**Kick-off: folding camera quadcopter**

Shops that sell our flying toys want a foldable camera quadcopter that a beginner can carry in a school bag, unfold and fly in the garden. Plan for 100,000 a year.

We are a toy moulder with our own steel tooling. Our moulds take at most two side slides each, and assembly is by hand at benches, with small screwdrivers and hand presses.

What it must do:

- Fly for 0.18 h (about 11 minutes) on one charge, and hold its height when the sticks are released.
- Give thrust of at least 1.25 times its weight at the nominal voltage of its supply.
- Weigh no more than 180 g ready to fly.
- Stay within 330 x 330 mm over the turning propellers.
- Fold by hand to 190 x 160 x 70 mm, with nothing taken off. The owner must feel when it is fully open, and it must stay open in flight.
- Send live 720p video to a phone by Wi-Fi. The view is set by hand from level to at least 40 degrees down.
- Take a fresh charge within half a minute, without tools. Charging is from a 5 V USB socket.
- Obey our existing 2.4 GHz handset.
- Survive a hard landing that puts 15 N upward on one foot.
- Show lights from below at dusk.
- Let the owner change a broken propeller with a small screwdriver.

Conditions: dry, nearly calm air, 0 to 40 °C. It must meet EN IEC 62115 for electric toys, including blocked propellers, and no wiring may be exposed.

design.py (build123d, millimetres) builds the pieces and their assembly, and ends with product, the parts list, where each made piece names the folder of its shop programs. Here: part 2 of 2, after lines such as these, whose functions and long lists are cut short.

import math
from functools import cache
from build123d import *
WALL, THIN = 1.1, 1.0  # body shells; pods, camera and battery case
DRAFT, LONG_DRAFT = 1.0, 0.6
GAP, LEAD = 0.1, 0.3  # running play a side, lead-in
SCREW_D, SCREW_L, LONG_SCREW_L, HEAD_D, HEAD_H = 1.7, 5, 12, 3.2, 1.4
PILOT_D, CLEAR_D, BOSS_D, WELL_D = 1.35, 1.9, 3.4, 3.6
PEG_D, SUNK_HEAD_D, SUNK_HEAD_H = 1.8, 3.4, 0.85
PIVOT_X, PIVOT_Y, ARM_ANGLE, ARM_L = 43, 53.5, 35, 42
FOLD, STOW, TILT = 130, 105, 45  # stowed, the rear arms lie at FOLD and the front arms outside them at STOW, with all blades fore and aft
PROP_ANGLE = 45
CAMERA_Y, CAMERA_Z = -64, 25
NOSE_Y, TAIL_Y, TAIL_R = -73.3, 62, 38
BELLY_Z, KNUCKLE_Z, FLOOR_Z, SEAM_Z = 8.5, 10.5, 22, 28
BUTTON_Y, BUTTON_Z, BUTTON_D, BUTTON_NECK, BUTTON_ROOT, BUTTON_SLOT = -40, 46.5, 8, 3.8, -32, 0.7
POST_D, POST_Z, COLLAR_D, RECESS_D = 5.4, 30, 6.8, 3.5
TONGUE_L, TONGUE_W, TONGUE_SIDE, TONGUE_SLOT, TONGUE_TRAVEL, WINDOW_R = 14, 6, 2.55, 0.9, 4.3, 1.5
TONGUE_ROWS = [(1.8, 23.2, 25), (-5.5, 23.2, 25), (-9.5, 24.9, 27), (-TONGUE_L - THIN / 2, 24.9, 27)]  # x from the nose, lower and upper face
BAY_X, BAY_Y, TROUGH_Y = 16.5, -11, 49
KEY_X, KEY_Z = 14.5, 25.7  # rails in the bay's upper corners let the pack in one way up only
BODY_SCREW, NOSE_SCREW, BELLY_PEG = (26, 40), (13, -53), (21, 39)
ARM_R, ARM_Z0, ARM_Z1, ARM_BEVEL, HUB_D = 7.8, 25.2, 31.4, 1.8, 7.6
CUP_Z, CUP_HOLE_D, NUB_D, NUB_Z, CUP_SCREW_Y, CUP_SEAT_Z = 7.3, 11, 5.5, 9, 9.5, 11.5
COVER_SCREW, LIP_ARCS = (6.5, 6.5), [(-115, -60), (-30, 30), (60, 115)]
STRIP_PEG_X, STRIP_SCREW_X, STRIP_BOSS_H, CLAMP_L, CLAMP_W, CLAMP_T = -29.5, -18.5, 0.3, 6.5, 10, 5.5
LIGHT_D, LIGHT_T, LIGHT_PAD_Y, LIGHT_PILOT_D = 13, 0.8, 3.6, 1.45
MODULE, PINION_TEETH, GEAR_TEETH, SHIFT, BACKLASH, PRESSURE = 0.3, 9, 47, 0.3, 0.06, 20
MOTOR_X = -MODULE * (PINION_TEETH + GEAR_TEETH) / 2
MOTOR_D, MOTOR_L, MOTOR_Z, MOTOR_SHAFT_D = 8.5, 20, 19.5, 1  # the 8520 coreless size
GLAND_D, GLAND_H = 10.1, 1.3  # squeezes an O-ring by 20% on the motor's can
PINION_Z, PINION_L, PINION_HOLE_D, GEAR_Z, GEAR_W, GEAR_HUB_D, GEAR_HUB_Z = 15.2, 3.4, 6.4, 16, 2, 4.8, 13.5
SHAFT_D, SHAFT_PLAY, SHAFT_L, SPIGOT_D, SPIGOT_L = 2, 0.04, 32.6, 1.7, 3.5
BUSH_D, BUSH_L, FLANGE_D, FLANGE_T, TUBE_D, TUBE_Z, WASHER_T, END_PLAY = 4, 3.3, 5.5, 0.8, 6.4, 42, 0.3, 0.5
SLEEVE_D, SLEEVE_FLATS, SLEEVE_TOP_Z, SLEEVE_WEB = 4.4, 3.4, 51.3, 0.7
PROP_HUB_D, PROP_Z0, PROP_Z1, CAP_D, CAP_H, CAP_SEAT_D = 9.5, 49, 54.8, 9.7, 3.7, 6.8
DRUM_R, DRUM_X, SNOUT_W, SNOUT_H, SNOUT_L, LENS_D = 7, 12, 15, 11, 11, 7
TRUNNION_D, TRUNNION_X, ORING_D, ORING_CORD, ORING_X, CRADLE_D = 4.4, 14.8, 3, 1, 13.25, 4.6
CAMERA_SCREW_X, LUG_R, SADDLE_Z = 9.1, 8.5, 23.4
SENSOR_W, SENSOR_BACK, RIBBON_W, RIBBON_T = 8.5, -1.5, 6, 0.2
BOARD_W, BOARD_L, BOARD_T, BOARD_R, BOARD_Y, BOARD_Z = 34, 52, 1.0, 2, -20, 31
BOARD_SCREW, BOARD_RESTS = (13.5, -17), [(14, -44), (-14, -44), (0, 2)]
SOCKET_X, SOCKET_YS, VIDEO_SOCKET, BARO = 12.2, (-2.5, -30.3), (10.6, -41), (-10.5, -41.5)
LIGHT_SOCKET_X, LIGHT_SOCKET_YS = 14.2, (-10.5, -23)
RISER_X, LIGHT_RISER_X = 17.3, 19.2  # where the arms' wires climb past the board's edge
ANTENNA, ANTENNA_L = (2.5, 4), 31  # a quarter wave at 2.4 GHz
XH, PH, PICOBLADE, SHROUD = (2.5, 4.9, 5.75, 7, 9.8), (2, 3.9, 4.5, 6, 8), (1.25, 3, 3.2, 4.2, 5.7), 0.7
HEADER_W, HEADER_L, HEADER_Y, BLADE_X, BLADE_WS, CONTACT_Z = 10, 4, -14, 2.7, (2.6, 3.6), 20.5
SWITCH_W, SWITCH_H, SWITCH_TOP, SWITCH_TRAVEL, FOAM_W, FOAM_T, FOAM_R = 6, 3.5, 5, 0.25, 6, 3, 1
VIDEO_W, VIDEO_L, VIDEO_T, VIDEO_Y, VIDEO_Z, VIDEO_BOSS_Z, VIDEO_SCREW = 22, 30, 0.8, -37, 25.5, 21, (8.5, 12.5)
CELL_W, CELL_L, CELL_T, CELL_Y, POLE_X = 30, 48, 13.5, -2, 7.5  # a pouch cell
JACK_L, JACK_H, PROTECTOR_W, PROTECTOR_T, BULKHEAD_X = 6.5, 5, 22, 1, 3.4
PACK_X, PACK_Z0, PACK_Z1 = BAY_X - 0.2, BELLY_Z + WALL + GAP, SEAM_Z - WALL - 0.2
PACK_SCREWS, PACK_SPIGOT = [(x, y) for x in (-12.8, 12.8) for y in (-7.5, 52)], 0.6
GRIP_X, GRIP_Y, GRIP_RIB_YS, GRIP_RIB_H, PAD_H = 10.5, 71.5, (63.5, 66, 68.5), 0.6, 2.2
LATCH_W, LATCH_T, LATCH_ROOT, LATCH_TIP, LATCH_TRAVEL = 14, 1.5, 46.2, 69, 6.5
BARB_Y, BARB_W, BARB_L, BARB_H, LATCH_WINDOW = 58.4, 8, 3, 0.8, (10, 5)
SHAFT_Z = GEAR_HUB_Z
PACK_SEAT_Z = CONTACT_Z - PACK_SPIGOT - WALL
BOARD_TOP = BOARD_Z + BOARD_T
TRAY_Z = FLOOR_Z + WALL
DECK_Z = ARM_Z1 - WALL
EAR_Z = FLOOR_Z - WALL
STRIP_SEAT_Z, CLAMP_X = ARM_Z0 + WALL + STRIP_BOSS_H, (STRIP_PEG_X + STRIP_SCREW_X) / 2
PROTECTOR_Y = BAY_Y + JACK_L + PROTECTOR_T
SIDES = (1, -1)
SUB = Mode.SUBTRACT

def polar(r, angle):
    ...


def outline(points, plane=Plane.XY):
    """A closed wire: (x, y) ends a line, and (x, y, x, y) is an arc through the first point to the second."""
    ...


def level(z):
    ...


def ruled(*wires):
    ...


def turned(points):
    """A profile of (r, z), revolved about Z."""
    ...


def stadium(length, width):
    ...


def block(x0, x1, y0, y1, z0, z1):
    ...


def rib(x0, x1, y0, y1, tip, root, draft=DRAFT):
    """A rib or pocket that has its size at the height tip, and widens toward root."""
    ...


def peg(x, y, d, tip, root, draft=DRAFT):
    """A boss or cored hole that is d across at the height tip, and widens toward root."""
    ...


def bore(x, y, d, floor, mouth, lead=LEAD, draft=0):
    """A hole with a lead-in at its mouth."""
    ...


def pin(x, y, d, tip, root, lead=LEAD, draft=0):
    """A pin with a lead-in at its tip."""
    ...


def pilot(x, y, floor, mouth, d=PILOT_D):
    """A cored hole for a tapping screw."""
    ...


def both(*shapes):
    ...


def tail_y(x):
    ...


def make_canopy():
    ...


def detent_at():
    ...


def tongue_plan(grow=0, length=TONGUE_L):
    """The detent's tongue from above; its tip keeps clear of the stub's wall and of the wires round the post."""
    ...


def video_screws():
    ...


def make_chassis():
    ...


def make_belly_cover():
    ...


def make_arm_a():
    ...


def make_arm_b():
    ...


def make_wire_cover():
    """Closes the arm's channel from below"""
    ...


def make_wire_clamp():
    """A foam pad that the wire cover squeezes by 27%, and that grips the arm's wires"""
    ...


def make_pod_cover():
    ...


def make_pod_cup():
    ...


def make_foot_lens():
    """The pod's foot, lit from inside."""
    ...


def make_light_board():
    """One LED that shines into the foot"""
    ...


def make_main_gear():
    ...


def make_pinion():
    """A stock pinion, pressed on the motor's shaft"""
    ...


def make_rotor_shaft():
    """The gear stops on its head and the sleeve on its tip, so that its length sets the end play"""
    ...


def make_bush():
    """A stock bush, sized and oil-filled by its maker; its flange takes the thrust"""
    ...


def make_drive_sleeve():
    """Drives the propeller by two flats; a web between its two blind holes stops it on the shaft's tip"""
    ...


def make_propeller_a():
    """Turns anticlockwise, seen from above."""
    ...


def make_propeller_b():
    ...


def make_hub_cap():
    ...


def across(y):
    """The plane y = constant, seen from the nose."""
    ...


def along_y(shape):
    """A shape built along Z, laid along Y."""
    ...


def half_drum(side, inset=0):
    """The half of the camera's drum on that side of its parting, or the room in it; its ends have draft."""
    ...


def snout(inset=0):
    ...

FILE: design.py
def trunnions(side):
    groove, r = ORING_CORD * 0.62, TRUNNION_D / 2
    whole = Rot(Y=90) * turned([(0, DRUM_X - 0.5), (r, DRUM_X - 0.5), (r, ORING_X - groove), (ORING_D / 2, ORING_X - groove), (ORING_D / 2, ORING_X + groove),
                                (r, ORING_X + groove), (r, TRUNNION_X - 0.2), (r - 0.2, TRUNNION_X), (0, TRUNNION_X)])
    return both(whole & block(0, 20, 0, side * 5, -5, 5))


def camera_boss(d, side):
    x = CAMERA_SCREW_X
    return both(ruled(*[Pos(x + 2) * outline(stadium(d + 4 + g, d + g), across(y)) for y, g in ((0, 0), (side * DRUM_R, 0.3))]) & half_drum(side, THIN / 2))


@cache
def make_camera_front():
    with BuildPart() as part:
        add([half_drum(-1), snout()])
        fillet(part.faces().sort_by(Axis.Y)[0].edges(), 0.5)
        add(trunnions(-1))
        add([half_drum(-1, THIN), snout(THIN)], mode=SUB)
        # the face lies a little inside its rim, and opens in a round hole for the lens module
        add(ruled(outline(stadium(SNOUT_W - 2, SNOUT_H - 2), across(-SNOUT_L)), outline(stadium(SNOUT_W - 2.6, SNOUT_H - 2.6), across(0.3 - SNOUT_L))), mode=SUB)
        add(along_y(bore(0, 0, LENS_D, 2 - SNOUT_L, 0.3 - SNOUT_L)), mode=SUB)
        # screw bosses with their spigots
        add([*camera_boss(BOSS_D + 0.2, -1), *both(along_y(pin(CAMERA_SCREW_X, 0, BOSS_D, 0.6, 0, 0.15)))])
        add(both(along_y(pilot(CAMERA_SCREW_X, 0, -5, 0.6))), mode=SUB)
    return part.part


def camera_openings():
    return [block(-RIBBON_W / 2 - 0.5, RIBBON_W / 2 + 0.5, DRUM_R - 2, DRUM_R + 1, -1.5, 1.5), *both(along_y(peg(CAMERA_SCREW_X, 0, WELL_D, 0.6 + WALL, DRUM_R + 1)))]


@cache
def make_camera_back():
    with BuildPart() as part:
        add([half_drum(1), *trunnions(1)])
        add(along_y(rib(-2, 2, 0.5 - DRUM_R, -LUG_R, 1.5, 0, 0)))  # the lug that ends the tilt
        add(half_drum(1, THIN), mode=SUB)
        add(camera_boss(WELL_D + 2 * THIN, 1))
        add([along_y(peg(0, s * 3.2, 1.6, SENSOR_BACK, DRUM_R - 1.4)) for s in SIDES])  # posts that hold the lens module
        add(camera_openings(), mode=SUB)
        add(both(along_y(bore(CAMERA_SCREW_X, 0, BOSS_D + GAP, 0.6, 0, 0.15)), along_y(peg(CAMERA_SCREW_X, 0, CLEAR_D, 0, 3, 0))), mode=SUB)
    return part.part


# ---------------------------------------------------------------- battery and boards

def pack(z, inset=0):
    """The battery case with its grip, between its parting and the face at z, or the room in it. The upper edges are rebated for the bay's rails."""
    way = math.copysign(1, z - CONTACT_Z)
    def section(height, i):
        x, grip = PACK_X - i, GRIP_X - i
        side, middle, neck = [(u, tail_y(u) - 0.3 - i) for u in (x, (x + grip) / 2, grip)]
        return outline([(-x, BAY_Y + i), (x, BAY_Y + i), side, (*middle, *neck), (grip, GRIP_Y - i), (-grip, GRIP_Y - i), (-grip, neck[1]), (-middle[0], middle[1], -x, side[1])], level(height))
    case = ruled(section(CONTACT_Z - way * inset, inset), section(z - way * (inset * 1.1 + 0.4 * (not inset)), inset + 0.12), *[section(z, 0.5)] * (not inset))
    return case - both(rib(KEY_X - 0.2 - inset, 2 * PACK_X, BAY_Y - 1, TAIL_Y, KEY_Z - 0.2 - inset, SEAM_Z)) if way > 0 else case


def pack_ribs(z):
    """A bulkhead behind the protection board takes the contacts' push to the side walls, and two ribs in front of it take their pull."""
    bulkhead = rib(BULKHEAD_X, PACK_X, PROTECTOR_Y + GAP, PROTECTOR_Y + GAP + THIN, CONTACT_Z, z, LONG_DRAFT) - block(POLE_X - 0.8, POLE_X + 0.8, BAY_Y, 0, CONTACT_Z - 0.8, CONTACT_Z + 0.8)
    front = rib(HEADER_W / 2 + LEAD, HEADER_W / 2 + LEAD + THIN, BAY_Y, PROTECTOR_Y - PROTECTOR_T - GAP, CONTACT_Z, z, LONG_DRAFT)
    return both(*[shape & pack(z, THIN / 2) for shape in (bulkhead, front)])


def grip_ribs(tip, root, width):
    return [rib(-width / 2, width / 2, y - THIN / 2, y + THIN / 2 - GAP, tip, root) for y in GRIP_RIB_YS]


def pack_wells():
    return [peg(x, y, WELL_D, PACK_SEAT_Z, PACK_Z0) for x, y in PACK_SCREWS]


def jack_window():
    return block(-HEADER_W / 2 - 0.05, HEADER_W / 2 + 0.05, BAY_Y - 1, BAY_Y + 2, CONTACT_Z - JACK_H / 2, CONTACT_Z + JACK_H / 2)


def latch_slot():
    half = LATCH_W / 2
    return block(-half - THIN, half + THIN, LATCH_ROOT, LATCH_TIP + THIN, PACK_Z0 - 1, PACK_Z0 + WALL) - block(-half, half, LATCH_ROOT - 1, LATCH_TIP, 0, 30)


@cache
def make_battery_tray():
    with BuildPart() as part:
        add(pack(PACK_Z0))
        add([pack(PACK_Z0, THIN), jack_window(), latch_slot()], mode=SUB)
        # the latch runs out under the grip and ends in a ribbed pad: one pinch frees the pack and draws it
        add(block(-LATCH_W / 2, LATCH_W / 2, LATCH_ROOT, LATCH_TIP, PACK_Z0, PACK_Z0 + LATCH_T))
        add(grip_ribs(PACK_Z0 - PAD_H, PACK_Z0, LATCH_W - 2))
        with BuildSketch(Plane.YZ):
            Polygon((BARB_Y - BARB_L, PACK_Z0), (BARB_Y - THIN, PACK_Z0 - BARB_H), (BARB_Y, PACK_Z0 - BARB_H), (BARB_Y, PACK_Z0), align=None)
        extrude(amount=BARB_W / 2, both=True)
        add([*pack_ribs(PACK_Z0), *[peg(x, y, WELL_D + 2 * THIN, CONTACT_Z, PACK_Z0 + THIN / 2) for x, y in PACK_SCREWS]])
        add(pack_wells(), mode=SUB)
        for x, y in PACK_SCREWS:
            add([bore(x, y, BOSS_D + GAP, CONTACT_Z - PACK_SPIGOT, CONTACT_Z), peg(x, y, CLEAR_D, PACK_Z0, CONTACT_Z, 0)], mode=SUB)
    return part.part


@cache
def make_battery_lid():
    spigot = CONTACT_Z - PACK_SPIGOT
    with BuildPart() as part:
        add(pack(PACK_Z1))
        add([pack(PACK_Z1, THIN), jack_window()], mode=SUB)
        add([*pack_ribs(PACK_Z1), *grip_ribs(PACK_Z1 + GRIP_RIB_H, PACK_Z1, LATCH_W + 2)])
        add([pin(x, y, BOSS_D, spigot, KEY_Z - 0.3, 0.15, LONG_DRAFT) for x, y in PACK_SCREWS])
        add([peg(x, y, BOSS_D, KEY_Z - THIN, PACK_Z1, 0) & pack(PACK_Z1, THIN / 2) for x, y in PACK_SCREWS])
        add([pilot(x, y, PACK_SEAT_Z + SCREW_L + 0.7, spigot) for x, y in PACK_SCREWS], mode=SUB)
        # a rib stops the latch before a finger can overbend it
        stop = PACK_Z0 + LATCH_T + (LATCH_TIP - LATCH_ROOT) * math.tan(math.radians(LATCH_TRAVEL))
        add(rib(-THIN / 2, THIN / 2, LATCH_TIP - 5, LATCH_TIP, stop, PACK_Z1 - THIN / 2, LONG_DRAFT))
    return part.part


@cache
def make_flight_board():
    with BuildPart() as part:
        with BuildSketch():
            RectangleRounded(BOARD_W, BOARD_L, BOARD_R)
            with Locations(*[(s * BOARD_SCREW[0], BOARD_SCREW[1] - BOARD_Y) for s in SIDES]):
                Circle(CLEAR_D / 2, mode=SUB)
        extrude(amount=BOARD_T)
    return part.part


@cache
def make_sensor_foam():
    """Keeps the rotors' wash off the pressure sensor"""
    with BuildPart() as part:
        with BuildSketch():
            RectangleRounded(FOAM_W, FOAM_W, FOAM_R)
        extrude(amount=FOAM_T)
    return part.part


# ---------------------------------------------------------------- bought parts, all but the lens

def make_screw(length):
    """Pan-head tapping screw with a cross recess."""
    with BuildPart() as part:
        add(turned([(0, -length), (0.15, -length), (SCREW_D / 2, 1.36 - length), (SCREW_D / 2, 0), (HEAD_D / 2, 0), (HEAD_D / 2, 0.8), (1.1, HEAD_H), (0, HEAD_H)]))
        with BuildSketch(level(HEAD_H)):
            Rectangle(1.7, 0.4)
            Rectangle(0.4, 1.7)
        extrude(amount=-0.7, mode=SUB)
    return part.part


def make_sunk_screw():
    """Countersunk tapping screw with a cross recess."""
    with BuildPart() as part:
        add(turned([(0, -SCREW_L), (0.15, -SCREW_L), (SCREW_D / 2, 1.36 - SCREW_L), (SCREW_D / 2, -SUNK_HEAD_H), (SUNK_HEAD_D / 2, 0), (0, 0)]))
        with BuildSketch():
            Rectangle(1.5, 0.4)
            Rectangle(0.4, 1.5)
        extrude(amount=-0.6, mode=SUB)
    return part.part


def make_washer():
    with BuildPart() as part:
        Cylinder(2.5, WASHER_T, align=(Align.CENTER, Align.CENTER, Align.MIN))
        Hole(1.1)
    return part.part


def make_o_ring(d):
    with BuildPart() as part:
        Torus((d + ORING_CORD) / 2, ORING_CORD / 2)
    return part.part


def make_motor_can():
    r = MOTOR_D / 2
    with BuildPart() as part:
        add(turned([(0, -0.5), (1.5, -0.5), (1.5, 0), (r - LEAD, 0), (r, LEAD), (r, MOTOR_L - 0.2), (r - 0.2, MOTOR_L), (0, MOTOR_L)]))
        add(peg(0, 0, MOTOR_SHAFT_D + 0.04, -1, MOTOR_L - 2, 0), mode=SUB)
    return part.part


def make_motor_rotor():
    with BuildPart() as part:
        add(pin(0, 0, MOTOR_SHAFT_D, PINION_Z - MOTOR_Z - GAP, MOTOR_L - 2.05, GAP))
    return part.part


def make_lens_module():
    front, half = 1.4 * THIN - SNOUT_L, SENSOR_W / 2
    with BuildPart() as part:
        with BuildSketch(across(SENSOR_BACK)):
            RectangleRounded(SENSOR_W, SENSOR_W, 1.5)
        extrude(amount=3.5)
        add(along_y(turned([(0, SENSOR_BACK - 1), (half - 0.25, SENSOR_BACK - 1), (half - 0.25, front), (LENS_D / 2 - GAP, front), (LENS_D / 2 - GAP, front - 0.8), (3, front - 0.8), (1.8, front), (0, front)])))
    return part.part


def make_lens():
    front = 1.4 * THIN - SNOUT_L
    with BuildPart() as part:
        add(along_y(turned([(0, front), (1.7, front), (0.9, front - 0.45, 0, front - 0.6)])))
    return part.part


def make_video_board():
    with BuildPart() as part:
        with BuildSketch():
            RectangleRounded(VIDEO_W, VIDEO_L, 1)
            with Locations(*[(x, y - VIDEO_Y) for x, y in video_screws()]):
                Circle(CLEAR_D / 2, mode=SUB)
        extrude(amount=VIDEO_T)
        # image processor, Wi-Fi chip, memory and the flat cable's socket
        add([block(*part_size, VIDEO_T, VIDEO_T + height) for *part_size, height in ((-4, 4, -6, 2, 0.9), (-9, -4, 6, 11, 0.9), (-1, 4, 6, 10, 1.5), (-5, 5, -14.5, -11, 1.2))])
    return part.part


def plug_body(series, ways, grow):
    """A plug's body with its key."""
    pitch, ends, width, _, top = series
    x, y, key = ((ways - 1) * pitch + ends) / 2 - SHROUD + grow, width / 2 - SHROUD + grow, 0.4 * pitch + grow
    return block(-x, x, -y, y, 1.2, top) + block(-key, key, 0, width / 2 + grow, 2.5 - grow, top)


def make_socket(series, ways):
    pitch, ends, width, height, _ = series
    with BuildPart() as part:
        Box((ways - 1) * pitch + ends, width, height, align=(Align.CENTER, Align.CENTER, Align.MIN))
        add(plug_body(series, ways, -0.02), mode=SUB)
    return part.part


def make_plug(series, ways):
    pitch, *_, top = series
    with BuildPart() as part:
        add(plug_body(series, ways, 0))
        with Locations((0, 0, top)), GridLocations(pitch, 0, ways, 1):
            Box(0.65 * pitch, 0.8 * pitch, 2, mode=SUB)
    return part.part


def contact_blades(grow=0):
    """The plus blade is the wider, so that neither the header nor the charger's plug mates the wrong way round."""
    return [block(s * BLADE_X - 0.3 - grow, s * BLADE_X + 0.3 + grow, HEADER_Y, BAY_Y + 5 + grow * 10, CONTACT_Z - w / 2 - grow, CONTACT_Z + w / 2 + grow) for s, w in zip(SIDES, BLADE_WS)]


def make_battery_header():
    with BuildPart() as part:
        add(block(-HEADER_W / 2, HEADER_W / 2, HEADER_Y - HEADER_L / 2, HEADER_Y + HEADER_L / 2, CONTACT_Z - JACK_H / 2, BOARD_Z))
        add(contact_blades())
    return part.part


def make_battery_jack():
    with BuildPart() as part:
        add(block(-HEADER_W / 2, HEADER_W / 2, BAY_Y + GAP, BAY_Y + JACK_L, CONTACT_Z - JACK_H / 2, CONTACT_Z + JACK_H / 2))
        add(contact_blades(0.02), mode=SUB)
    return part.part


def make_protection_board():
    with BuildPart() as part:
        with BuildSketch(across(PROTECTOR_Y)):
            with Locations((0, CONTACT_Z)):
                Rectangle(PROTECTOR_W, JACK_H)
        extrude(amount=PROTECTOR_T)
        add(block(-3, 3, PROTECTOR_Y, PROTECTOR_Y + 1, CONTACT_Z - 1.5, CONTACT_Z + 1.5))  # its switching transistors
    return part.part


def make_cell():
    with BuildPart() as part:
        with Locations((0, CELL_Y + CELL_L / 2, PACK_Z0 + WALL + CELL_T / 2)):
            Box(CELL_W, CELL_L, CELL_T)
        fillet(part.edges().filter_by(Axis.Y), 2)
    return part.part


def make_switch():
    with BuildPart() as part:
        Box(SWITCH_W, SWITCH_W, SWITCH_H, align=(Align.CENTER, Align.CENTER, Align.MIN))
        add(peg(0, 0, 3.56, SWITCH_H - 1.5 - SWITCH_TRAVEL, SWITCH_H, 0), mode=SUB)
    return part.part


def make_switch_stem():
    with BuildPart() as part:
        add(peg(0, 0, 3.5, SWITCH_H - 1.5, SWITCH_TOP, 0))
    return part.part


# ---------------------------------------------------------------- places

# Name, side, end; the first two corners take arm and propeller A, the others B
CORNERS = [("rear left", 1, 1), ("front right", -1, -1), ("front left", 1, -1), ("rear right", -1, 1)]
PODS = [Pos(sx * PIVOT_X, sy * PIVOT_Y) * Rot(Z=sx * sy * ARM_ANGLE + 90 * (1 - sx)) * Pos(ARM_L) for _, sx, sy in CORNERS]
PROPS = [Pos(pod.position) * Rot(Z=-sx * sy * PROP_ANGLE) for pod, (_, sx, sy) in zip(PODS, CORNERS)]
SOCKETS = [Pos(sx * SOCKET_X, SOCKET_YS[sy < 0], BOARD_TOP) * Rot(Z=sx * 90) for _, sx, sy in CORNERS]
LIGHT_SOCKETS = [Pos(sx * LIGHT_SOCKET_X, LIGHT_SOCKET_YS[sy < 0], BOARD_TOP) * Rot(Z=sx * 90) for _, sx, sy in CORNERS]
CAMERA = Pos(0, CAMERA_Y, CAMERA_Z)
FLIP = Rot(X=180)
UP, DOWN, AFT = [0, 0, 1], [0, 0, -1], [0, 1, 0]


def cable(d, finish, corners):
    """A cable through (body, point) corners, each rounded to three diameters or more."""
    points = [Vector(point) for _, point in corners]
    ways = [(b - a).normalized() for a, b in zip(points, points[1:])]
    through = [(corners[0][0], points[0], ways[0])]
    for (body, _), point, before, after in zip(corners[1:], points[1:], ways, ways[1:]):
        back = max(3.1 * d * math.tan(math.radians(before.get_angle(after)) / 2), d)
        through += [(body, point - before * back, before), (body, point + after * back, after)]
    through.append((corners[-1][0], points[-1], ways[-1]))
    return {"d": d, "finish": f"{finish} plastic", "through": [[body, [round(v, 2) for v in point], [round(v, 3) for v in way]] for body, point, way in through]}


def arm_wire(k, way):
    """One of an arm's four wires: 0 and 1 feed the motor, 2 and 3 the light, each pair from its own plug. It curls round the pivot, and slackens as the arm folds."""
    name, sx, sy = CORNERS[k]
    side, light = SIDES[way % 2], way > 1
    top, high, low = MOTOR_Z + MOTOR_L, (28.3, 27.2)[light], (24.4, 23.6)[light]
    curl, lane = 4.85 + side * 0.45, 4.7 - side * 0.45
    if light:
        start = [(0, side * LIGHT_PAD_Y, CUP_Z + THIN + LIGHT_T), (0, side * LIGHT_PAD_Y, 11.6), (-4.6, side * 8, 11.6), (-4.6, side * 8, high), (MOTOR_X, side * 6.05, high)]
    else:
        start = [(MOTOR_X, side * 1.6, top), (MOTOR_X, side * 1.6, top + 2.8), (-3, side * 5.2, top + 2.8), (2, side * 5, 36), (6.5, side * 2, 34), (6.5, side * 2, high),
                 (1, side * 5.8, high), (MOTOR_X, side * 6.05, high)]
    clamped = DECK_Z - (0.42, 1.15)[light]
    channel = [(-13.5, side * 5.7, high)]
    channel += [(CLAMP_X + 3, -3.6, clamped), (CLAMP_X - 2.6, 3.2, clamped)] if side < 0 else [(CLAMP_X + 3, 4.9, clamped), (CLAMP_X - 3, 4.6, clamped)]
    channel += [(8.2 - ARM_L, 3.7 + side * 0.6, (27.7, 27.1)[light])]
    turn = [(x - ARM_L, y, z) for a, z in ((-60, low + 0.7), (-118, low + 0.3), (-176, low)) for x, y in [polar((9.7 - curl) * 1.14, a)]]
    tray = [(u - ARM_L, lane, z) for u, z in ((-3.9 + side * 0.45, low), (-9, low), (-12.4, low + 4.6), (-24, low + 6.4))]
    local = [(PODS[k] * Pos(x, y * sx * sy, z)).position for x, y, z in start + channel + turn + tray]
    (pitch, *_, mated), socket, riser = (PICOBLADE, LIGHT_SOCKETS[k], LIGHT_RISER_X) if light else (XH, SOCKETS[k], RISER_X)
    x, y, plug_top = socket.position.X, socket.position.Y - sx * side * pitch / 2, BOARD_TOP + mated
    plug = [(sx * riser, y, BOARD_TOP + 2), (sx * riser, y, plug_top + 1.6), (x, y, plug_top + 1.6), (x, y, plug_top - 0.9)]
    on_arm = len(start + channel) + 1
    colour = (("white", "black"), ("red", "blue"))[k > 1][way] if not light else ("red", "black")[way - 2]
    return cable(0.6 if light else 0.8, colour, [(f"{name} arm" if n < on_arm else "frame", point) for n, point in enumerate(local + plug)])


def video_wire(way, colour):
    pitch, *_, mated = PH
    x, y, z, front = VIDEO_SOCKET[0] + way * pitch, VIDEO_SOCKET[1], BOARD_TOP + mated, VIDEO_Y - 11.5
    return cable(0.6, colour, [("frame", p) for p in ((x, y, z - 0.9), (x, y, z + 1.8), (8 + way * 1.5, front, z + 1.8), (8 + way * 1.5, front, VIDEO_Z + VIDEO_T))])


def put(copies, way=None, travel=30):
    return {"put": [copies] if isinstance(copies, str) else copies, **({"from": way, "travel": travel} if way else {})}


def pair(name, n):
    return [f"{name}-{2 * n - 1}", f"{name}-{2 * n}"]


def every(name, count=4):
    return [f"{name}-{n}" for n in range(1, count + 1)]


def handed(name, n):
    return f"{name} {'AB'[n > 2]}-{2 - n % 2}"


def arm_steps(n):
    """Each arm is built on the bench, complete with its drive and light."""
    lower, upper = pair("Bush", n)
    return [
        {"group": f"motor {n}", "steps": [put([f"Motor-{n}", f"Motor rotor-{n}"]), put(f"Pinion-{n}", DOWN, 10)]},
        {"group": f"shaft {n}", "steps": [put(f"Rotor shaft-{n}"), put(f"Main gear-{n}", UP, 35), put(f"Thrust washer-{n}", UP, 35)]},
        {"group": f"cup {n}", "steps": [put(f"Pod cup-{n}"), put(f"Foot lens-{n}", DOWN, 10), put(f"Light board-{n}", UP), put(f"Light screw-{n}", UP)]},
        {"group": f"strip {n}", "steps": [put(f"Wire cover-{n}"), put(f"Wire clamp-{n}", UP, 10)]},
        {"group": f"arm {n}", "steps": [
            put(handed("Arm", n)), put(lower, DOWN, 15), put(upper, UP, 10), put(f"Motor ring-{n}", UP, 15), put(f"@motor {n}", UP, 35), put(f"Pod cover-{n}", UP, 20), put(pair("Cover screw", n), DOWN),
            put(f"@shaft {n}", DOWN, 40), put(f"Drive sleeve-{n}", UP, 12), put(f"@cup {n}", DOWN, 25), put(pair("Cup screw", n), DOWN, 12), put(f"@strip {n}", DOWN, 25), put(f"Channel screw-{n}", DOWN, 25)]}]


def moulded(folder, finish="#1d1b1c plastic", material="ABS"):
    return {"folder": folder, "material": material, "finish": finish}


def bought(name, finish, material, grams):
    return {"bought": name, "finish": finish, "material": material, "grams": grams}


if __name__ == "__main__":
    screw, long_screw, sunk_screw, bush = make_screw(SCREW_L), make_screw(LONG_SCREW_L), make_sunk_screw(), make_bush()
    can, rotor, washer, o_ring = make_motor_can(), make_motor_rotor(), make_washer(), make_o_ring(ORING_D)
    socket, plug, light_socket, light_plug = make_socket(XH, 2), make_plug(XH, 2), make_socket(PICOBLADE, 2), make_plug(PICOBLADE, 2)
    motor_ring = make_o_ring(MOTOR_D)
    assembly = Compound(children=[
        Location() * make_chassis(),  # Chassis-1
        Location() * make_canopy(),  # Canopy-1
        Location() * make_belly_cover(),  # Belly cover-1
        *[Pos(sx * PIVOT_X, sy * PIVOT_Y, POST_Z + THIN) * screw for _, sx, sy in CORNERS],  # Pivot screw
        *[Pos(sx * BODY_SCREW[0], sy * BODY_SCREW[1], EAR_Z) * FLIP * long_screw for _, sx, sy in CORNERS],  # Body screw
        *[Pos(s * NOSE_SCREW[0], NOSE_SCREW[1], EAR_Z) * FLIP * screw for s in SIDES],  # Nose screw
        Pos(0, BOARD_Y, BOARD_Z) * make_flight_board(),  # Flight board-1
        *[Pos(s * BOARD_SCREW[0], BOARD_SCREW[1], BOARD_TOP) * screw for s in SIDES],  # Board screw
        *[place * socket for place in SOCKETS],  # Arm socket
        *[place * plug for place in SOCKETS],  # Arm plug
        *[place * light_socket for place in LIGHT_SOCKETS],  # Light socket
        *[place * light_plug for place in LIGHT_SOCKETS],  # Light plug
        Pos(*VIDEO_SOCKET, BOARD_TOP) * make_socket(PH, 3),  # Video socket-1
        Pos(*VIDEO_SOCKET, BOARD_TOP) * make_plug(PH, 3),  # Video plug-1
        Pos(0, BUTTON_Y, BOARD_TOP) * make_switch(),  # Power switch-1
        Pos(0, BUTTON_Y, BOARD_TOP) * make_switch_stem(),  # Switch stem-1
        Pos(*BARO, BOARD_TOP) * make_sensor_foam(),  # Sensor foam-1
        Location() * make_battery_header(),  # Battery header-1
        Pos(0, VIDEO_Y, VIDEO_Z) * make_video_board(),  # Video board-1
        *[Pos(x, y, VIDEO_Z + VIDEO_T) * screw for x, y in video_screws()],  # Video screw
        CAMERA * make_camera_front(),  # Camera front-1
        CAMERA * make_camera_back(),  # Camera back-1
        CAMERA * make_lens_module(),  # Lens module-1
        CAMERA * make_lens(),  # Lens-1
        *[CAMERA * Pos(s * CAMERA_SCREW_X, 0.6 + WALL) * Rot(X=-90) * screw for s in SIDES],  # Camera screw
        *[CAMERA * Pos(s * ORING_X) * Rot(Y=90) * o_ring for s in SIDES],  # Friction ring
        Location() * make_battery_tray(),  # Battery tray-1
        Location() * make_battery_lid(),  # Battery lid-1
        *[Pos(x, y, PACK_SEAT_Z) * FLIP * screw for x, y in PACK_SCREWS],  # Pack screw
        Location() * make_cell(),  # Cell-1
        Location() * make_battery_jack(),  # Battery jack-1
        Location() * make_protection_board(),  # Protection board-1
        *[pod * make_arm_a() for pod in PODS[:2]],  # Arm A
        *[pod * make_arm_b() for pod in PODS[2:]],  # Arm B
        *[pod * make_wire_cover() for pod in PODS],  # Wire cover
        *[pod * Pos(STRIP_SCREW_X, 0, ARM_Z0) * FLIP * sunk_screw for pod in PODS],  # Channel screw
        *[pod * Pos(CLAMP_X, 0, (ARM_Z0 + ARM_Z1 - CLAMP_T) / 2) * make_wire_clamp() for pod in PODS],  # Wire clamp
        *[pod * make_pod_cover() for pod in PODS],  # Pod cover
        *[pod * Pos(COVER_SCREW[0], s * COVER_SCREW[1], DECK_Z) * FLIP * screw for pod in PODS for s in SIDES],  # Cover screw
        *[pod * make_pod_cup() for pod in PODS],  # Pod cup
        *[pod * Pos(0, s * CUP_SCREW_Y, CUP_SEAT_Z - WALL) * FLIP * screw for pod in PODS for s in SIDES],  # Cup screw
        *[pod * make_foot_lens() for pod in PODS],  # Foot lens
        *[pod * Pos(Z=CUP_Z + THIN + LIGHT_T) * Rot(Z=90 * (1 - sx * sy)) * FLIP * make_light_board() for pod, (_, sx, sy) in zip(PODS, CORNERS)],  # Light board
        *[pod * Pos(Z=CUP_Z + THIN + LIGHT_T) * screw for pod in PODS],  # Light screw
        *[pod * place * bush for pod in PODS for place in (Pos(Z=MOTOR_Z) * FLIP, Pos(Z=TUBE_Z))],  # Bush
        *[pod * Pos(MOTOR_X, 0, MOTOR_Z) * can for pod in PODS],  # Motor
        *[pod * Pos(MOTOR_X, 0, MOTOR_Z) * rotor for pod in PODS],  # Motor rotor
        *[pod * Pos(MOTOR_X, 0, ARM_Z1 - GLAND_H + ORING_CORD / 2) * motor_ring for pod in PODS],  # Motor ring
        *[pod * Pos(MOTOR_X, 0, PINION_Z) * make_pinion() for pod in PODS],  # Pinion
        *[pod * make_main_gear() for pod in PODS],  # Main gear
        *[pod * Pos(Z=SHAFT_Z) * make_rotor_shaft() for pod in PODS],  # Rotor shaft
        *[pod * Pos(Z=MOTOR_Z - WASHER_T) * washer for pod in PODS],  # Thrust washer
        *[prop * make_drive_sleeve() for prop in PROPS],  # Drive sleeve
        *[prop * make_propeller_a() for prop in PROPS[:2]],  # Propeller A
        *[prop * make_propeller_b() for prop in PROPS[2:]],  # Propeller B
        *[prop * Pos(Z=SLEEVE_TOP_Z + THIN) * screw for prop in PROPS],  # Propeller screw
        *[prop * Pos(Z=PROP_Z1) * make_hub_cap() for prop in PROPS],  # Hub cap
    ])

    numbered = [(n, name, sx, sy, pod) for n, ((name, sx, sy), pod) in enumerate(zip(CORNERS, PODS), 1)]
    tongue_x, tongue_y = detent_at()
    motor = "coreless brushed motor 8520, 3.7 V, 2.5 A, 0.33 ohm, 51200 rpm"
    module, switch = "720p camera lens module with flat cable", "tactile switch 6 x 6 x 5, 12 V 50 mA"
    short_screw = {"bought": f"TAPPING {SCREW_D}x{SCREW_L}", "finish": "blackened steel"}
    spin = lambda turns, rear=0, front=0: {f"{name} rotor": 360 * turns + (rear if sy > 0 else front) for _, name, _, sy, _ in numbered}
    fold = lambda rear, front: {f"{name} fold": rear if sy > 0 else front for _, name, _, sy, _ in numbered}
    parked = spin(9, -80, 15)
    product = {
        "name": "Folding camera quadcopter",
        "yearly": 100000,
        "balances": True,
        "pieces": {
            "Canopy": moulded("canopy", "#d0181f plastic"),
            "Chassis": moulded("chassis"),
            "Belly cover": moulded("belly_cover"),
            "Camera front": moulded("camera_front"),
            "Camera back": moulded("camera_back"),
            "Battery tray": moulded("battery_tray"),
            "Battery lid": moulded("battery_lid"),
            "Arm A": moulded("arm_a"),
            "Arm B": moulded("arm_b"),
            "Wire cover": moulded("wire_cover"),
            "Pod cover": moulded("pod_cover"),
            "Pod cup": moulded("pod_cup"),
            "Foot lens": moulded("foot_lens", "smoked clear plastic", "PC"),
            "Main gear": moulded("main_gear", "white plastic", "acetal (POM)"),
            "Drive sleeve": moulded("drive_sleeve", material="acetal (POM)"),
            "Propeller A": moulded("propeller_a", "#2b2a2c plastic", "PP"),
            "Propeller B": moulded("propeller_b", "#2b2a2c plastic", "PP"),
            "Hub cap": moulded("hub_cap", "chrome"),
            "Rotor shaft": {"folder": "rotor_shaft", "material": "stainless steel 304", "finish": "stainless steel"},
            "Flight board": {"folder": "flight_board", "material": "FR4", "finish": "green plastic"},
            "Light board": {"folder": "light_board", "material": "FR4", "finish": "green plastic"},
            "Sensor foam": {"folder": "sensor_foam", "material": "foam", "finish": "black foam"},
            "Wire clamp": {"folder": "wire_clamp", "material": "foam", "finish": "black foam"},

            "Motor": bought(motor, "nickel steel", "steel", 4.9),
            "Motor rotor": bought(motor, "steel", "steel", 0.13),
            "Pinion": bought(f"motor pinion, module {MODULE}, {PINION_TEETH} teeth, for a {MOTOR_SHAFT_D} mm shaft", "brass", "brass", 0.16),
            "Bush": bought(f"oil-filled sintered bronze flanged bush {SHAFT_D} x {BUSH_D} x {BUSH_L}", "bronze", "sintered bronze", 0.26),
            "Lens module": bought(module, "black plastic", "plastic", 0.7),
            "Lens": {"bought": module, "finish": "#39402a plastic", "material": "glass"},
            "Video board": bought("Wi-Fi 720p video module 3.7 V 1 W with wire antenna", "#16301f plastic", "FR4", 2.2),
            "Cell": bought("lithium polymer cell 13.5 x 30 x 48 mm, 3.7 V 1650 mAh 25C", "aluminium", "lithium polymer", 32.4),
            "Protection board": bought("one-cell protection board with thermistor, 4.2 V 15 A", "green plastic", "FR4", 0.4),
            "Battery header": bought("polarised two-blade battery header, 5.4 mm pitch, 15 A", "black plastic", "PA6", 0.9),
            "Battery jack": bought("polarised two-way battery receptacle, 5.4 mm pitch, 15 A", "black plastic", "PA6", 0.5),
            "Arm socket": bought("JST XH socket B2B-XH-A, 3 A", "white plastic", "PA6", 0.2),
            "Arm plug": bought("JST XH plug XHP-2, 3 A", "white plastic", "PA6", 0.15),
            "Light socket": bought("Molex PicoBlade socket 53047-0210, 1 A", "white plastic", "PA6", 0.05),
            "Light plug": bought("Molex PicoBlade plug 51021-0200, 1 A", "white plastic", "PA6", 0.03),
            "Video socket": bought("JST PH socket B3B-PH-K, 2 A", "white plastic", "PA6", 0.15),
            "Video plug": bought("JST PH plug PHR-3, 2 A", "white plastic", "PA6", 0.1),
            "Power switch": bought(switch, "steel", "PA6", 0.2),
            "Switch stem": bought(switch, "black plastic", "PA6", 0.03),
            "Friction ring": {"bought": f"ORING {ORING_D}x{ORING_CORD}"},
            "Motor ring": {"bought": f"ORING {MOTOR_D}x{ORING_CORD}"},
            "Thrust washer": {"bought": "ISO7089 M2"},
            "Channel screw": {**bought(f"countersunk tapping screw {SCREW_D} x {SCREW_L}", "blackened steel", "steel", 0.09),
                              "threads": [{"male": True, "d": SCREW_D, "pitch": -0.765, "from": [0, 0, -SUNK_HEAD_H], "to": [0, 0, -SCREW_L]}]},
            "Body screw": {**short_screw, "bought": f"TAPPING {SCREW_D}x{LONG_SCREW_L}"},
            **{f"{name} screw": short_screw for name in ("Pivot", "Nose", "Board", "Video", "Camera", "Cover", "Cup", "Light", "Propeller", "Pack")}},
        "bodies": {
            "frame": ["Chassis-1"],
            "camera": ["Camera front-1", "Camera back-1", "Lens module-1", "Lens-1", *pair("Camera screw", 1), *pair("Friction ring", 1)],
            "battery": ["Battery tray-1", "Battery lid-1", "Cell-1", "Battery jack-1", "Protection board-1", *every("Pack screw")],
            "switch stem": ["Switch stem-1"],
            **{f"{name} arm": [handed("Arm", n), *[f"{piece}-{n}" for piece in ("Wire cover", "Wire clamp", "Channel screw", "Pod cover", "Pod cup", "Foot lens", "Light board", "Light screw", "Motor", "Motor ring")],
                               *pair("Cover screw", n), *pair("Cup screw", n), *pair("Bush", n)] for n, name, *_ in numbered},
            **{f"{name} rotor": [handed("Propeller", n), *[f"{piece}-{n}" for piece in ("Rotor shaft", "Main gear", "Thrust washer", "Drive sleeve", "Propeller screw", "Hub cap")]] for n, name, *_ in numbered},
            **{f"{name} armature": [f"Motor rotor-{n}", f"Pinion-{n}"] for n, name, *_ in numbered}},
        "joins": [
            *[[copy, "Flight board-1", "solder"] for copy in (*every("Arm socket"), *every("Light socket"), "Video socket-1", "Power switch-1", "Battery header-1")],
            # Pads and cell are stuck down with adhesive tape, the sensor's foam at its rim only
            ["Sensor foam-1", "Flight board-1", "glue"], ["Cell-1", "Battery tray-1", "glue"], *[[f"Wire clamp-{n}", f"Wire cover-{n}", "glue"] for n in range(1, 5)],
            ["Battery jack-1", "Protection board-1", "solder"],
            *[[*copies, "press"] for n in range(1, 5) for copies in (
                *[(copy, handed("Arm", n)) for copy in (*pair("Bush", n), f"Motor-{n}", f"Motor ring-{n}")], (f"Pinion-{n}", f"Motor rotor-{n}"), (f"Main gear-{n}", f"Rotor shaft-{n}"),
                (f"Drive sleeve-{n}", f"Rotor shaft-{n}"))],
            *[[f"Hub cap-{n}", handed("Propeller", n), "snap"] for n in range(1, 5)], ["Lens-1", "Lens module-1", "glue"],
            # The plugs hold by the friction lock of their housings, and come out by hand
            *[[f"{lead} plug-{n}", f"{lead} socket-{n}", "press"] for lead in ("Arm", "Light") for n in range(1, 5)], ["Video plug-1", "Video socket-1", "press"]],
        "joints": [
            *[{"name": f"{name} fold", "type": "hinge", "on": "frame", "moves": f"{name} arm", "at": [sx * PIVOT_X, sy * PIVOT_Y, SEAM_Z], "axis": [0, 0, -sx * sy],
               "range": [0, FOLD], "holds_by": ["Chassis-1", handed("Arm", n)]} for n, name, sx, sy, _ in numbered],
            *[{"name": f"{name} rotor", "type": "hinge", "on": f"{name} arm", "moves": f"{name} rotor", "at": (pod * Pos(Z=ARM_Z1)).position, "axis": [0, 0, sx * sy]} for _, name, sx, sy, pod in numbered],
            *[{"name": f"{name} motor", "type": "hinge", "on": f"{name} arm", "moves": f"{name} armature", "at": (pod * Pos(MOTOR_X, 0, ARM_Z1)).position, "axis": [0, 0, sx * sy]} for _, name, sx, sy, pod in numbered],
            {"name": "camera tilt", "type": "hinge", "on": "frame", "moves": "camera", "at": CAMERA.position, "axis": [1, 0, 0], "range": [0, TILT], "holds_by": ["Friction ring-1", "Chassis-1"]},
            {"name": "battery slide", "type": "slide", "on": "frame", "moves": "battery", "at": [0, 25, CONTACT_Z], "axis": AFT, "range": [0, 75], "comes_out": True,
             "after": {"battery latch": LATCH_TRAVEL}, "holds_by": ["Battery tray-1", "Belly cover-1"]},
            {"name": "switch", "type": "slide", "on": "frame", "moves": "switch stem", "at": [0, BUTTON_Y, BOARD_TOP + SWITCH_H], "axis": DOWN, "range": [0, SWITCH_TRAVEL]}],
        "limbs": [
            *[{"name": f"{name} detent", "of": "Chassis-1", "at": [sx * (tongue_x - TONGUE_L), sy * (tongue_y + TONGUE_SIDE - TONGUE_W / 2), sum(TONGUE_ROWS[-1][1:]) / 2], "axis": [0, sx, 0], "range": [0, TONGUE_TRAVEL],
               "box": [[f(sx * (x + GAP / 2) for x, _ in tongue_plan(GAP / 2)), f(sy * y for _, y in tongue_plan(GAP / 2)), z] for f, z in ((min, TRAY_Z + GAP / 2), (max, SEAM_Z - LEAD))]} for _, name, sx, sy, _ in numbered],
            {"name": "battery latch", "of": "Battery tray-1", "box": [[-LATCH_W / 2 - GAP, LATCH_ROOT, PACK_Z0 - PAD_H - GAP], [LATCH_W / 2 + GAP, LATCH_TIP + GAP, PACK_Z0 + 2]],
             "at": [0, LATCH_ROOT, PACK_Z0 + LATCH_T / 2], "axis": [1, 0, 0], "range": [0, LATCH_TRAVEL]}],
        "followers": [{"joint": f"{name} detent", "between": [f"{name} detent", handed("Arm", n)], "toward": -1} for n, name, *_ in numbered],
        "stops": [*[{"joint": f"{name} fold", "at": angle, "between": [handed("Arm", n), "Chassis-1"]} for n, name, *_ in numbered for angle in (0, FOLD)],
                  {"joint": "camera tilt", "at": 0, "between": ["Camera front-1", "Chassis-1"]}, {"joint": "camera tilt", "at": TILT, "between": ["Camera back-1", "Chassis-1"]},
                  {"joint": "battery slide", "at": 0, "between": ["Battery lid-1", "Chassis-1"]}],
        "couples": [{"follows": f"{name} motor", "drive": f"{name} rotor", "ratio": -GEAR_TEETH / PINION_TEETH, "between": [f"Pinion-{n}", f"Main gear-{n}"]} for n, name, *_ in numbered],
        # The motor gives 0.68 mNm an ampere above 0.1 A, through 47:9 at 85%: 7.2 mNm at its rated 2.5 A, and 8.7 mNm at the board's limit of 3 A.
        # A propeller asks 5.6 mNm at 5390 rpm to lift its quarter of 171 g. With 0.23 ohm a motor in cell, wires and shunt it reaches 6170 rpm on 3.7 V:
        # thrust is 1.6 times the weight on a full cell, 1.3 at 3.7 V, and 1.2 at 3.5 V, where the craft lands.
        "drives": [{"joint": f"{name} rotor", "by": [f"Motor-{n}", f"Motor rotor-{n}"], "rated": 0.0072, "peak": 0.0087, "speed": 37000, "brake": False} for n, name, *_ in numbered],
        "tools": [{"on": "Camera front-1", "at": [0, CAMERA_Y - SNOUT_L, CAMERA_Z], "payload_kg": 0}],
        # VBAT: 3.7 V from the cell, 6.8 A mean and 12.4 A peak, through its protection board, the jack and the header J1 (15 A each) to the flight board's planes.
        # The pack is charged outside the craft, through the same jack, by a USB lead that is not drawn
        # +3V0: 3.0 V, 60 mA from the regulator U1, for controller U2, inertial sensor U3, pressure sensor U4 and receiver U5, all on the board.
        # Motors: 2.0 A each in hover and 3 A at most, from VBAT, switched by Q1 to Q4 with 3 A diodes D1 to D4; J2 to J5 (3 A), and two AWG 26 wires of 0.8 mm in each arm.
        # U2 reads each motor's current on its own shunt, R16 to R19, in every pulse, and shortens the pulses to hold 3 A; a motor at that limit below half duty is blocked, and is shut off within 0.2 s.
        # Lights: 10 mA each from VBAT, switched by Q5; J8 to J11, and two 0.6 mm wires in each arm.
        # Video board: 0.3 A from VBAT, switched in its plus lead by Q6, and a serial line, by J6 and three wires; it feeds the lens module through the flat cable.
        # Stop: the power button SW1 makes U2 shut Q1 to Q4, whose gates are pulled low. There are no brakes, encoders or fans.
        "cables": [
            *[arm_wire(k, way) for k in range(4) for way in range(4)],
            *[cable(1.2, colour, [("battery", (side * POLE_X, y, CONTACT_Z)) for y in (CELL_Y, PROTECTOR_Y)]) for side, colour in zip(SIDES, ("black", "red"))],
            *[video_wire(way, colour) for way, colour in ((-1, "red"), (0, "black"), (1, "yellow"))],
            cable(RIBBON_T, "#b8741a", [("camera", (0, CAMERA_Y + SENSOR_BACK, CAMERA_Z)), ("camera", (0, CAMERA_Y + DRUM_R + 1.5, CAMERA_Z)),
                                        *[("frame", (0, y, z)) for y, z in ((-55.5, 34), (-53, 34), (-53, VIDEO_Z + 1.4), (VIDEO_Y - 14.5, VIDEO_Z + 1.4))]]),
            cable(0.6, "white", [("frame", p) for p in ((*ANTENNA, BOARD_TOP), (*ANTENNA, BOARD_TOP + 3), (ANTENNA[0], ANTENNA[1] + ANTENNA_L - 2, BOARD_TOP + 3))]),  # receiver's antenna, with a free end
            cable(0.8, "grey", [("frame", p) for p in ((-3, -25, VIDEO_Z + VIDEO_T), (-3, -25, 29.2), (-19, -26.5, 29.2), (-19, -12, 26))])],  # video antenna
        "order": [
            *[step for n in range(1, 5) for step in arm_steps(n)],
            {"group": "board", "steps": [put("Flight board-1"), put([*every("Arm socket"), *every("Light socket"), "Video socket-1"], UP, 10), put(["Power switch-1", "Switch stem-1"], UP, 10),
                                         put("Battery header-1", DOWN, 10), put("Sensor foam-1", UP, 10)]},
            {"group": "camera", "steps": [put("Camera front-1"), put(["Lens module-1", "Lens-1"], AFT, 15), put("Camera back-1", AFT, 10), put(pair("Camera screw", 1), AFT, 12),
                                          put("Friction ring-1", [1, 0, 0], 6), put("Friction ring-2", [-1, 0, 0], 6)]},
            {"group": "contacts", "steps": [put("Battery jack-1"), put("Protection board-1", AFT, 10)]},
            {"group": "pack", "steps": [put("Battery tray-1"), put("Cell-1", UP, 15), put("@contacts", UP, 15), put("Battery lid-1", UP, 15), put(every("Pack screw"), DOWN, 16)]},
            put("Chassis-1"), put("@camera", DOWN, 20), put("Video board-1", UP, 15), put(pair("Video screw", 1), UP, 15), put("@board", UP, 20), put(pair("Board screw", 1), UP, 15),
            *[put(f"@arm {n}", UP) for n in range(1, 5)], put([*every("Arm plug"), *every("Light plug"), "Video plug-1"], UP, 12),
            put("Canopy-1", UP), put(every("Pivot screw"), UP, 15), put("Belly cover-1", DOWN, 20), put([*every("Body screw"), *pair("Nose screw", 1)], DOWN, 20),
            put([handed("Propeller", n) for n in range(1, 5)], UP, 12), put(every("Propeller screw"), UP, 12), put(every("Hub cap"), UP, 8), put("@pack", AFT, 80)],
        "show": [
            {"light": True, "seconds": 0.3},
            {"move": spin(1.85), "seconds": 1, "steady": True},
            {"move": {**spin(5.7), "camera tilt": TILT}, "seconds": 1.2, "steady": True},
            {"move": {**parked, "camera tilt": 0}, "seconds": 1.2, "steady": True},
            {"move": {**spin(9, FOLD - PROP_ANGLE, STOW - PROP_ANGLE), **fold(FOLD, STOW)}, "seconds": 1.3},
            {"move": {**parked, **fold(0, 0)}, "seconds": 1.3}],
        "spec": {"grams": 151, "volts": 3.7, "watts": 25.2, "run_hours": 0.18,
                 "loads": [{"on": "Foot lens-1", "newtons": 15, "way": UP}]}}  # a hard landing on one foot
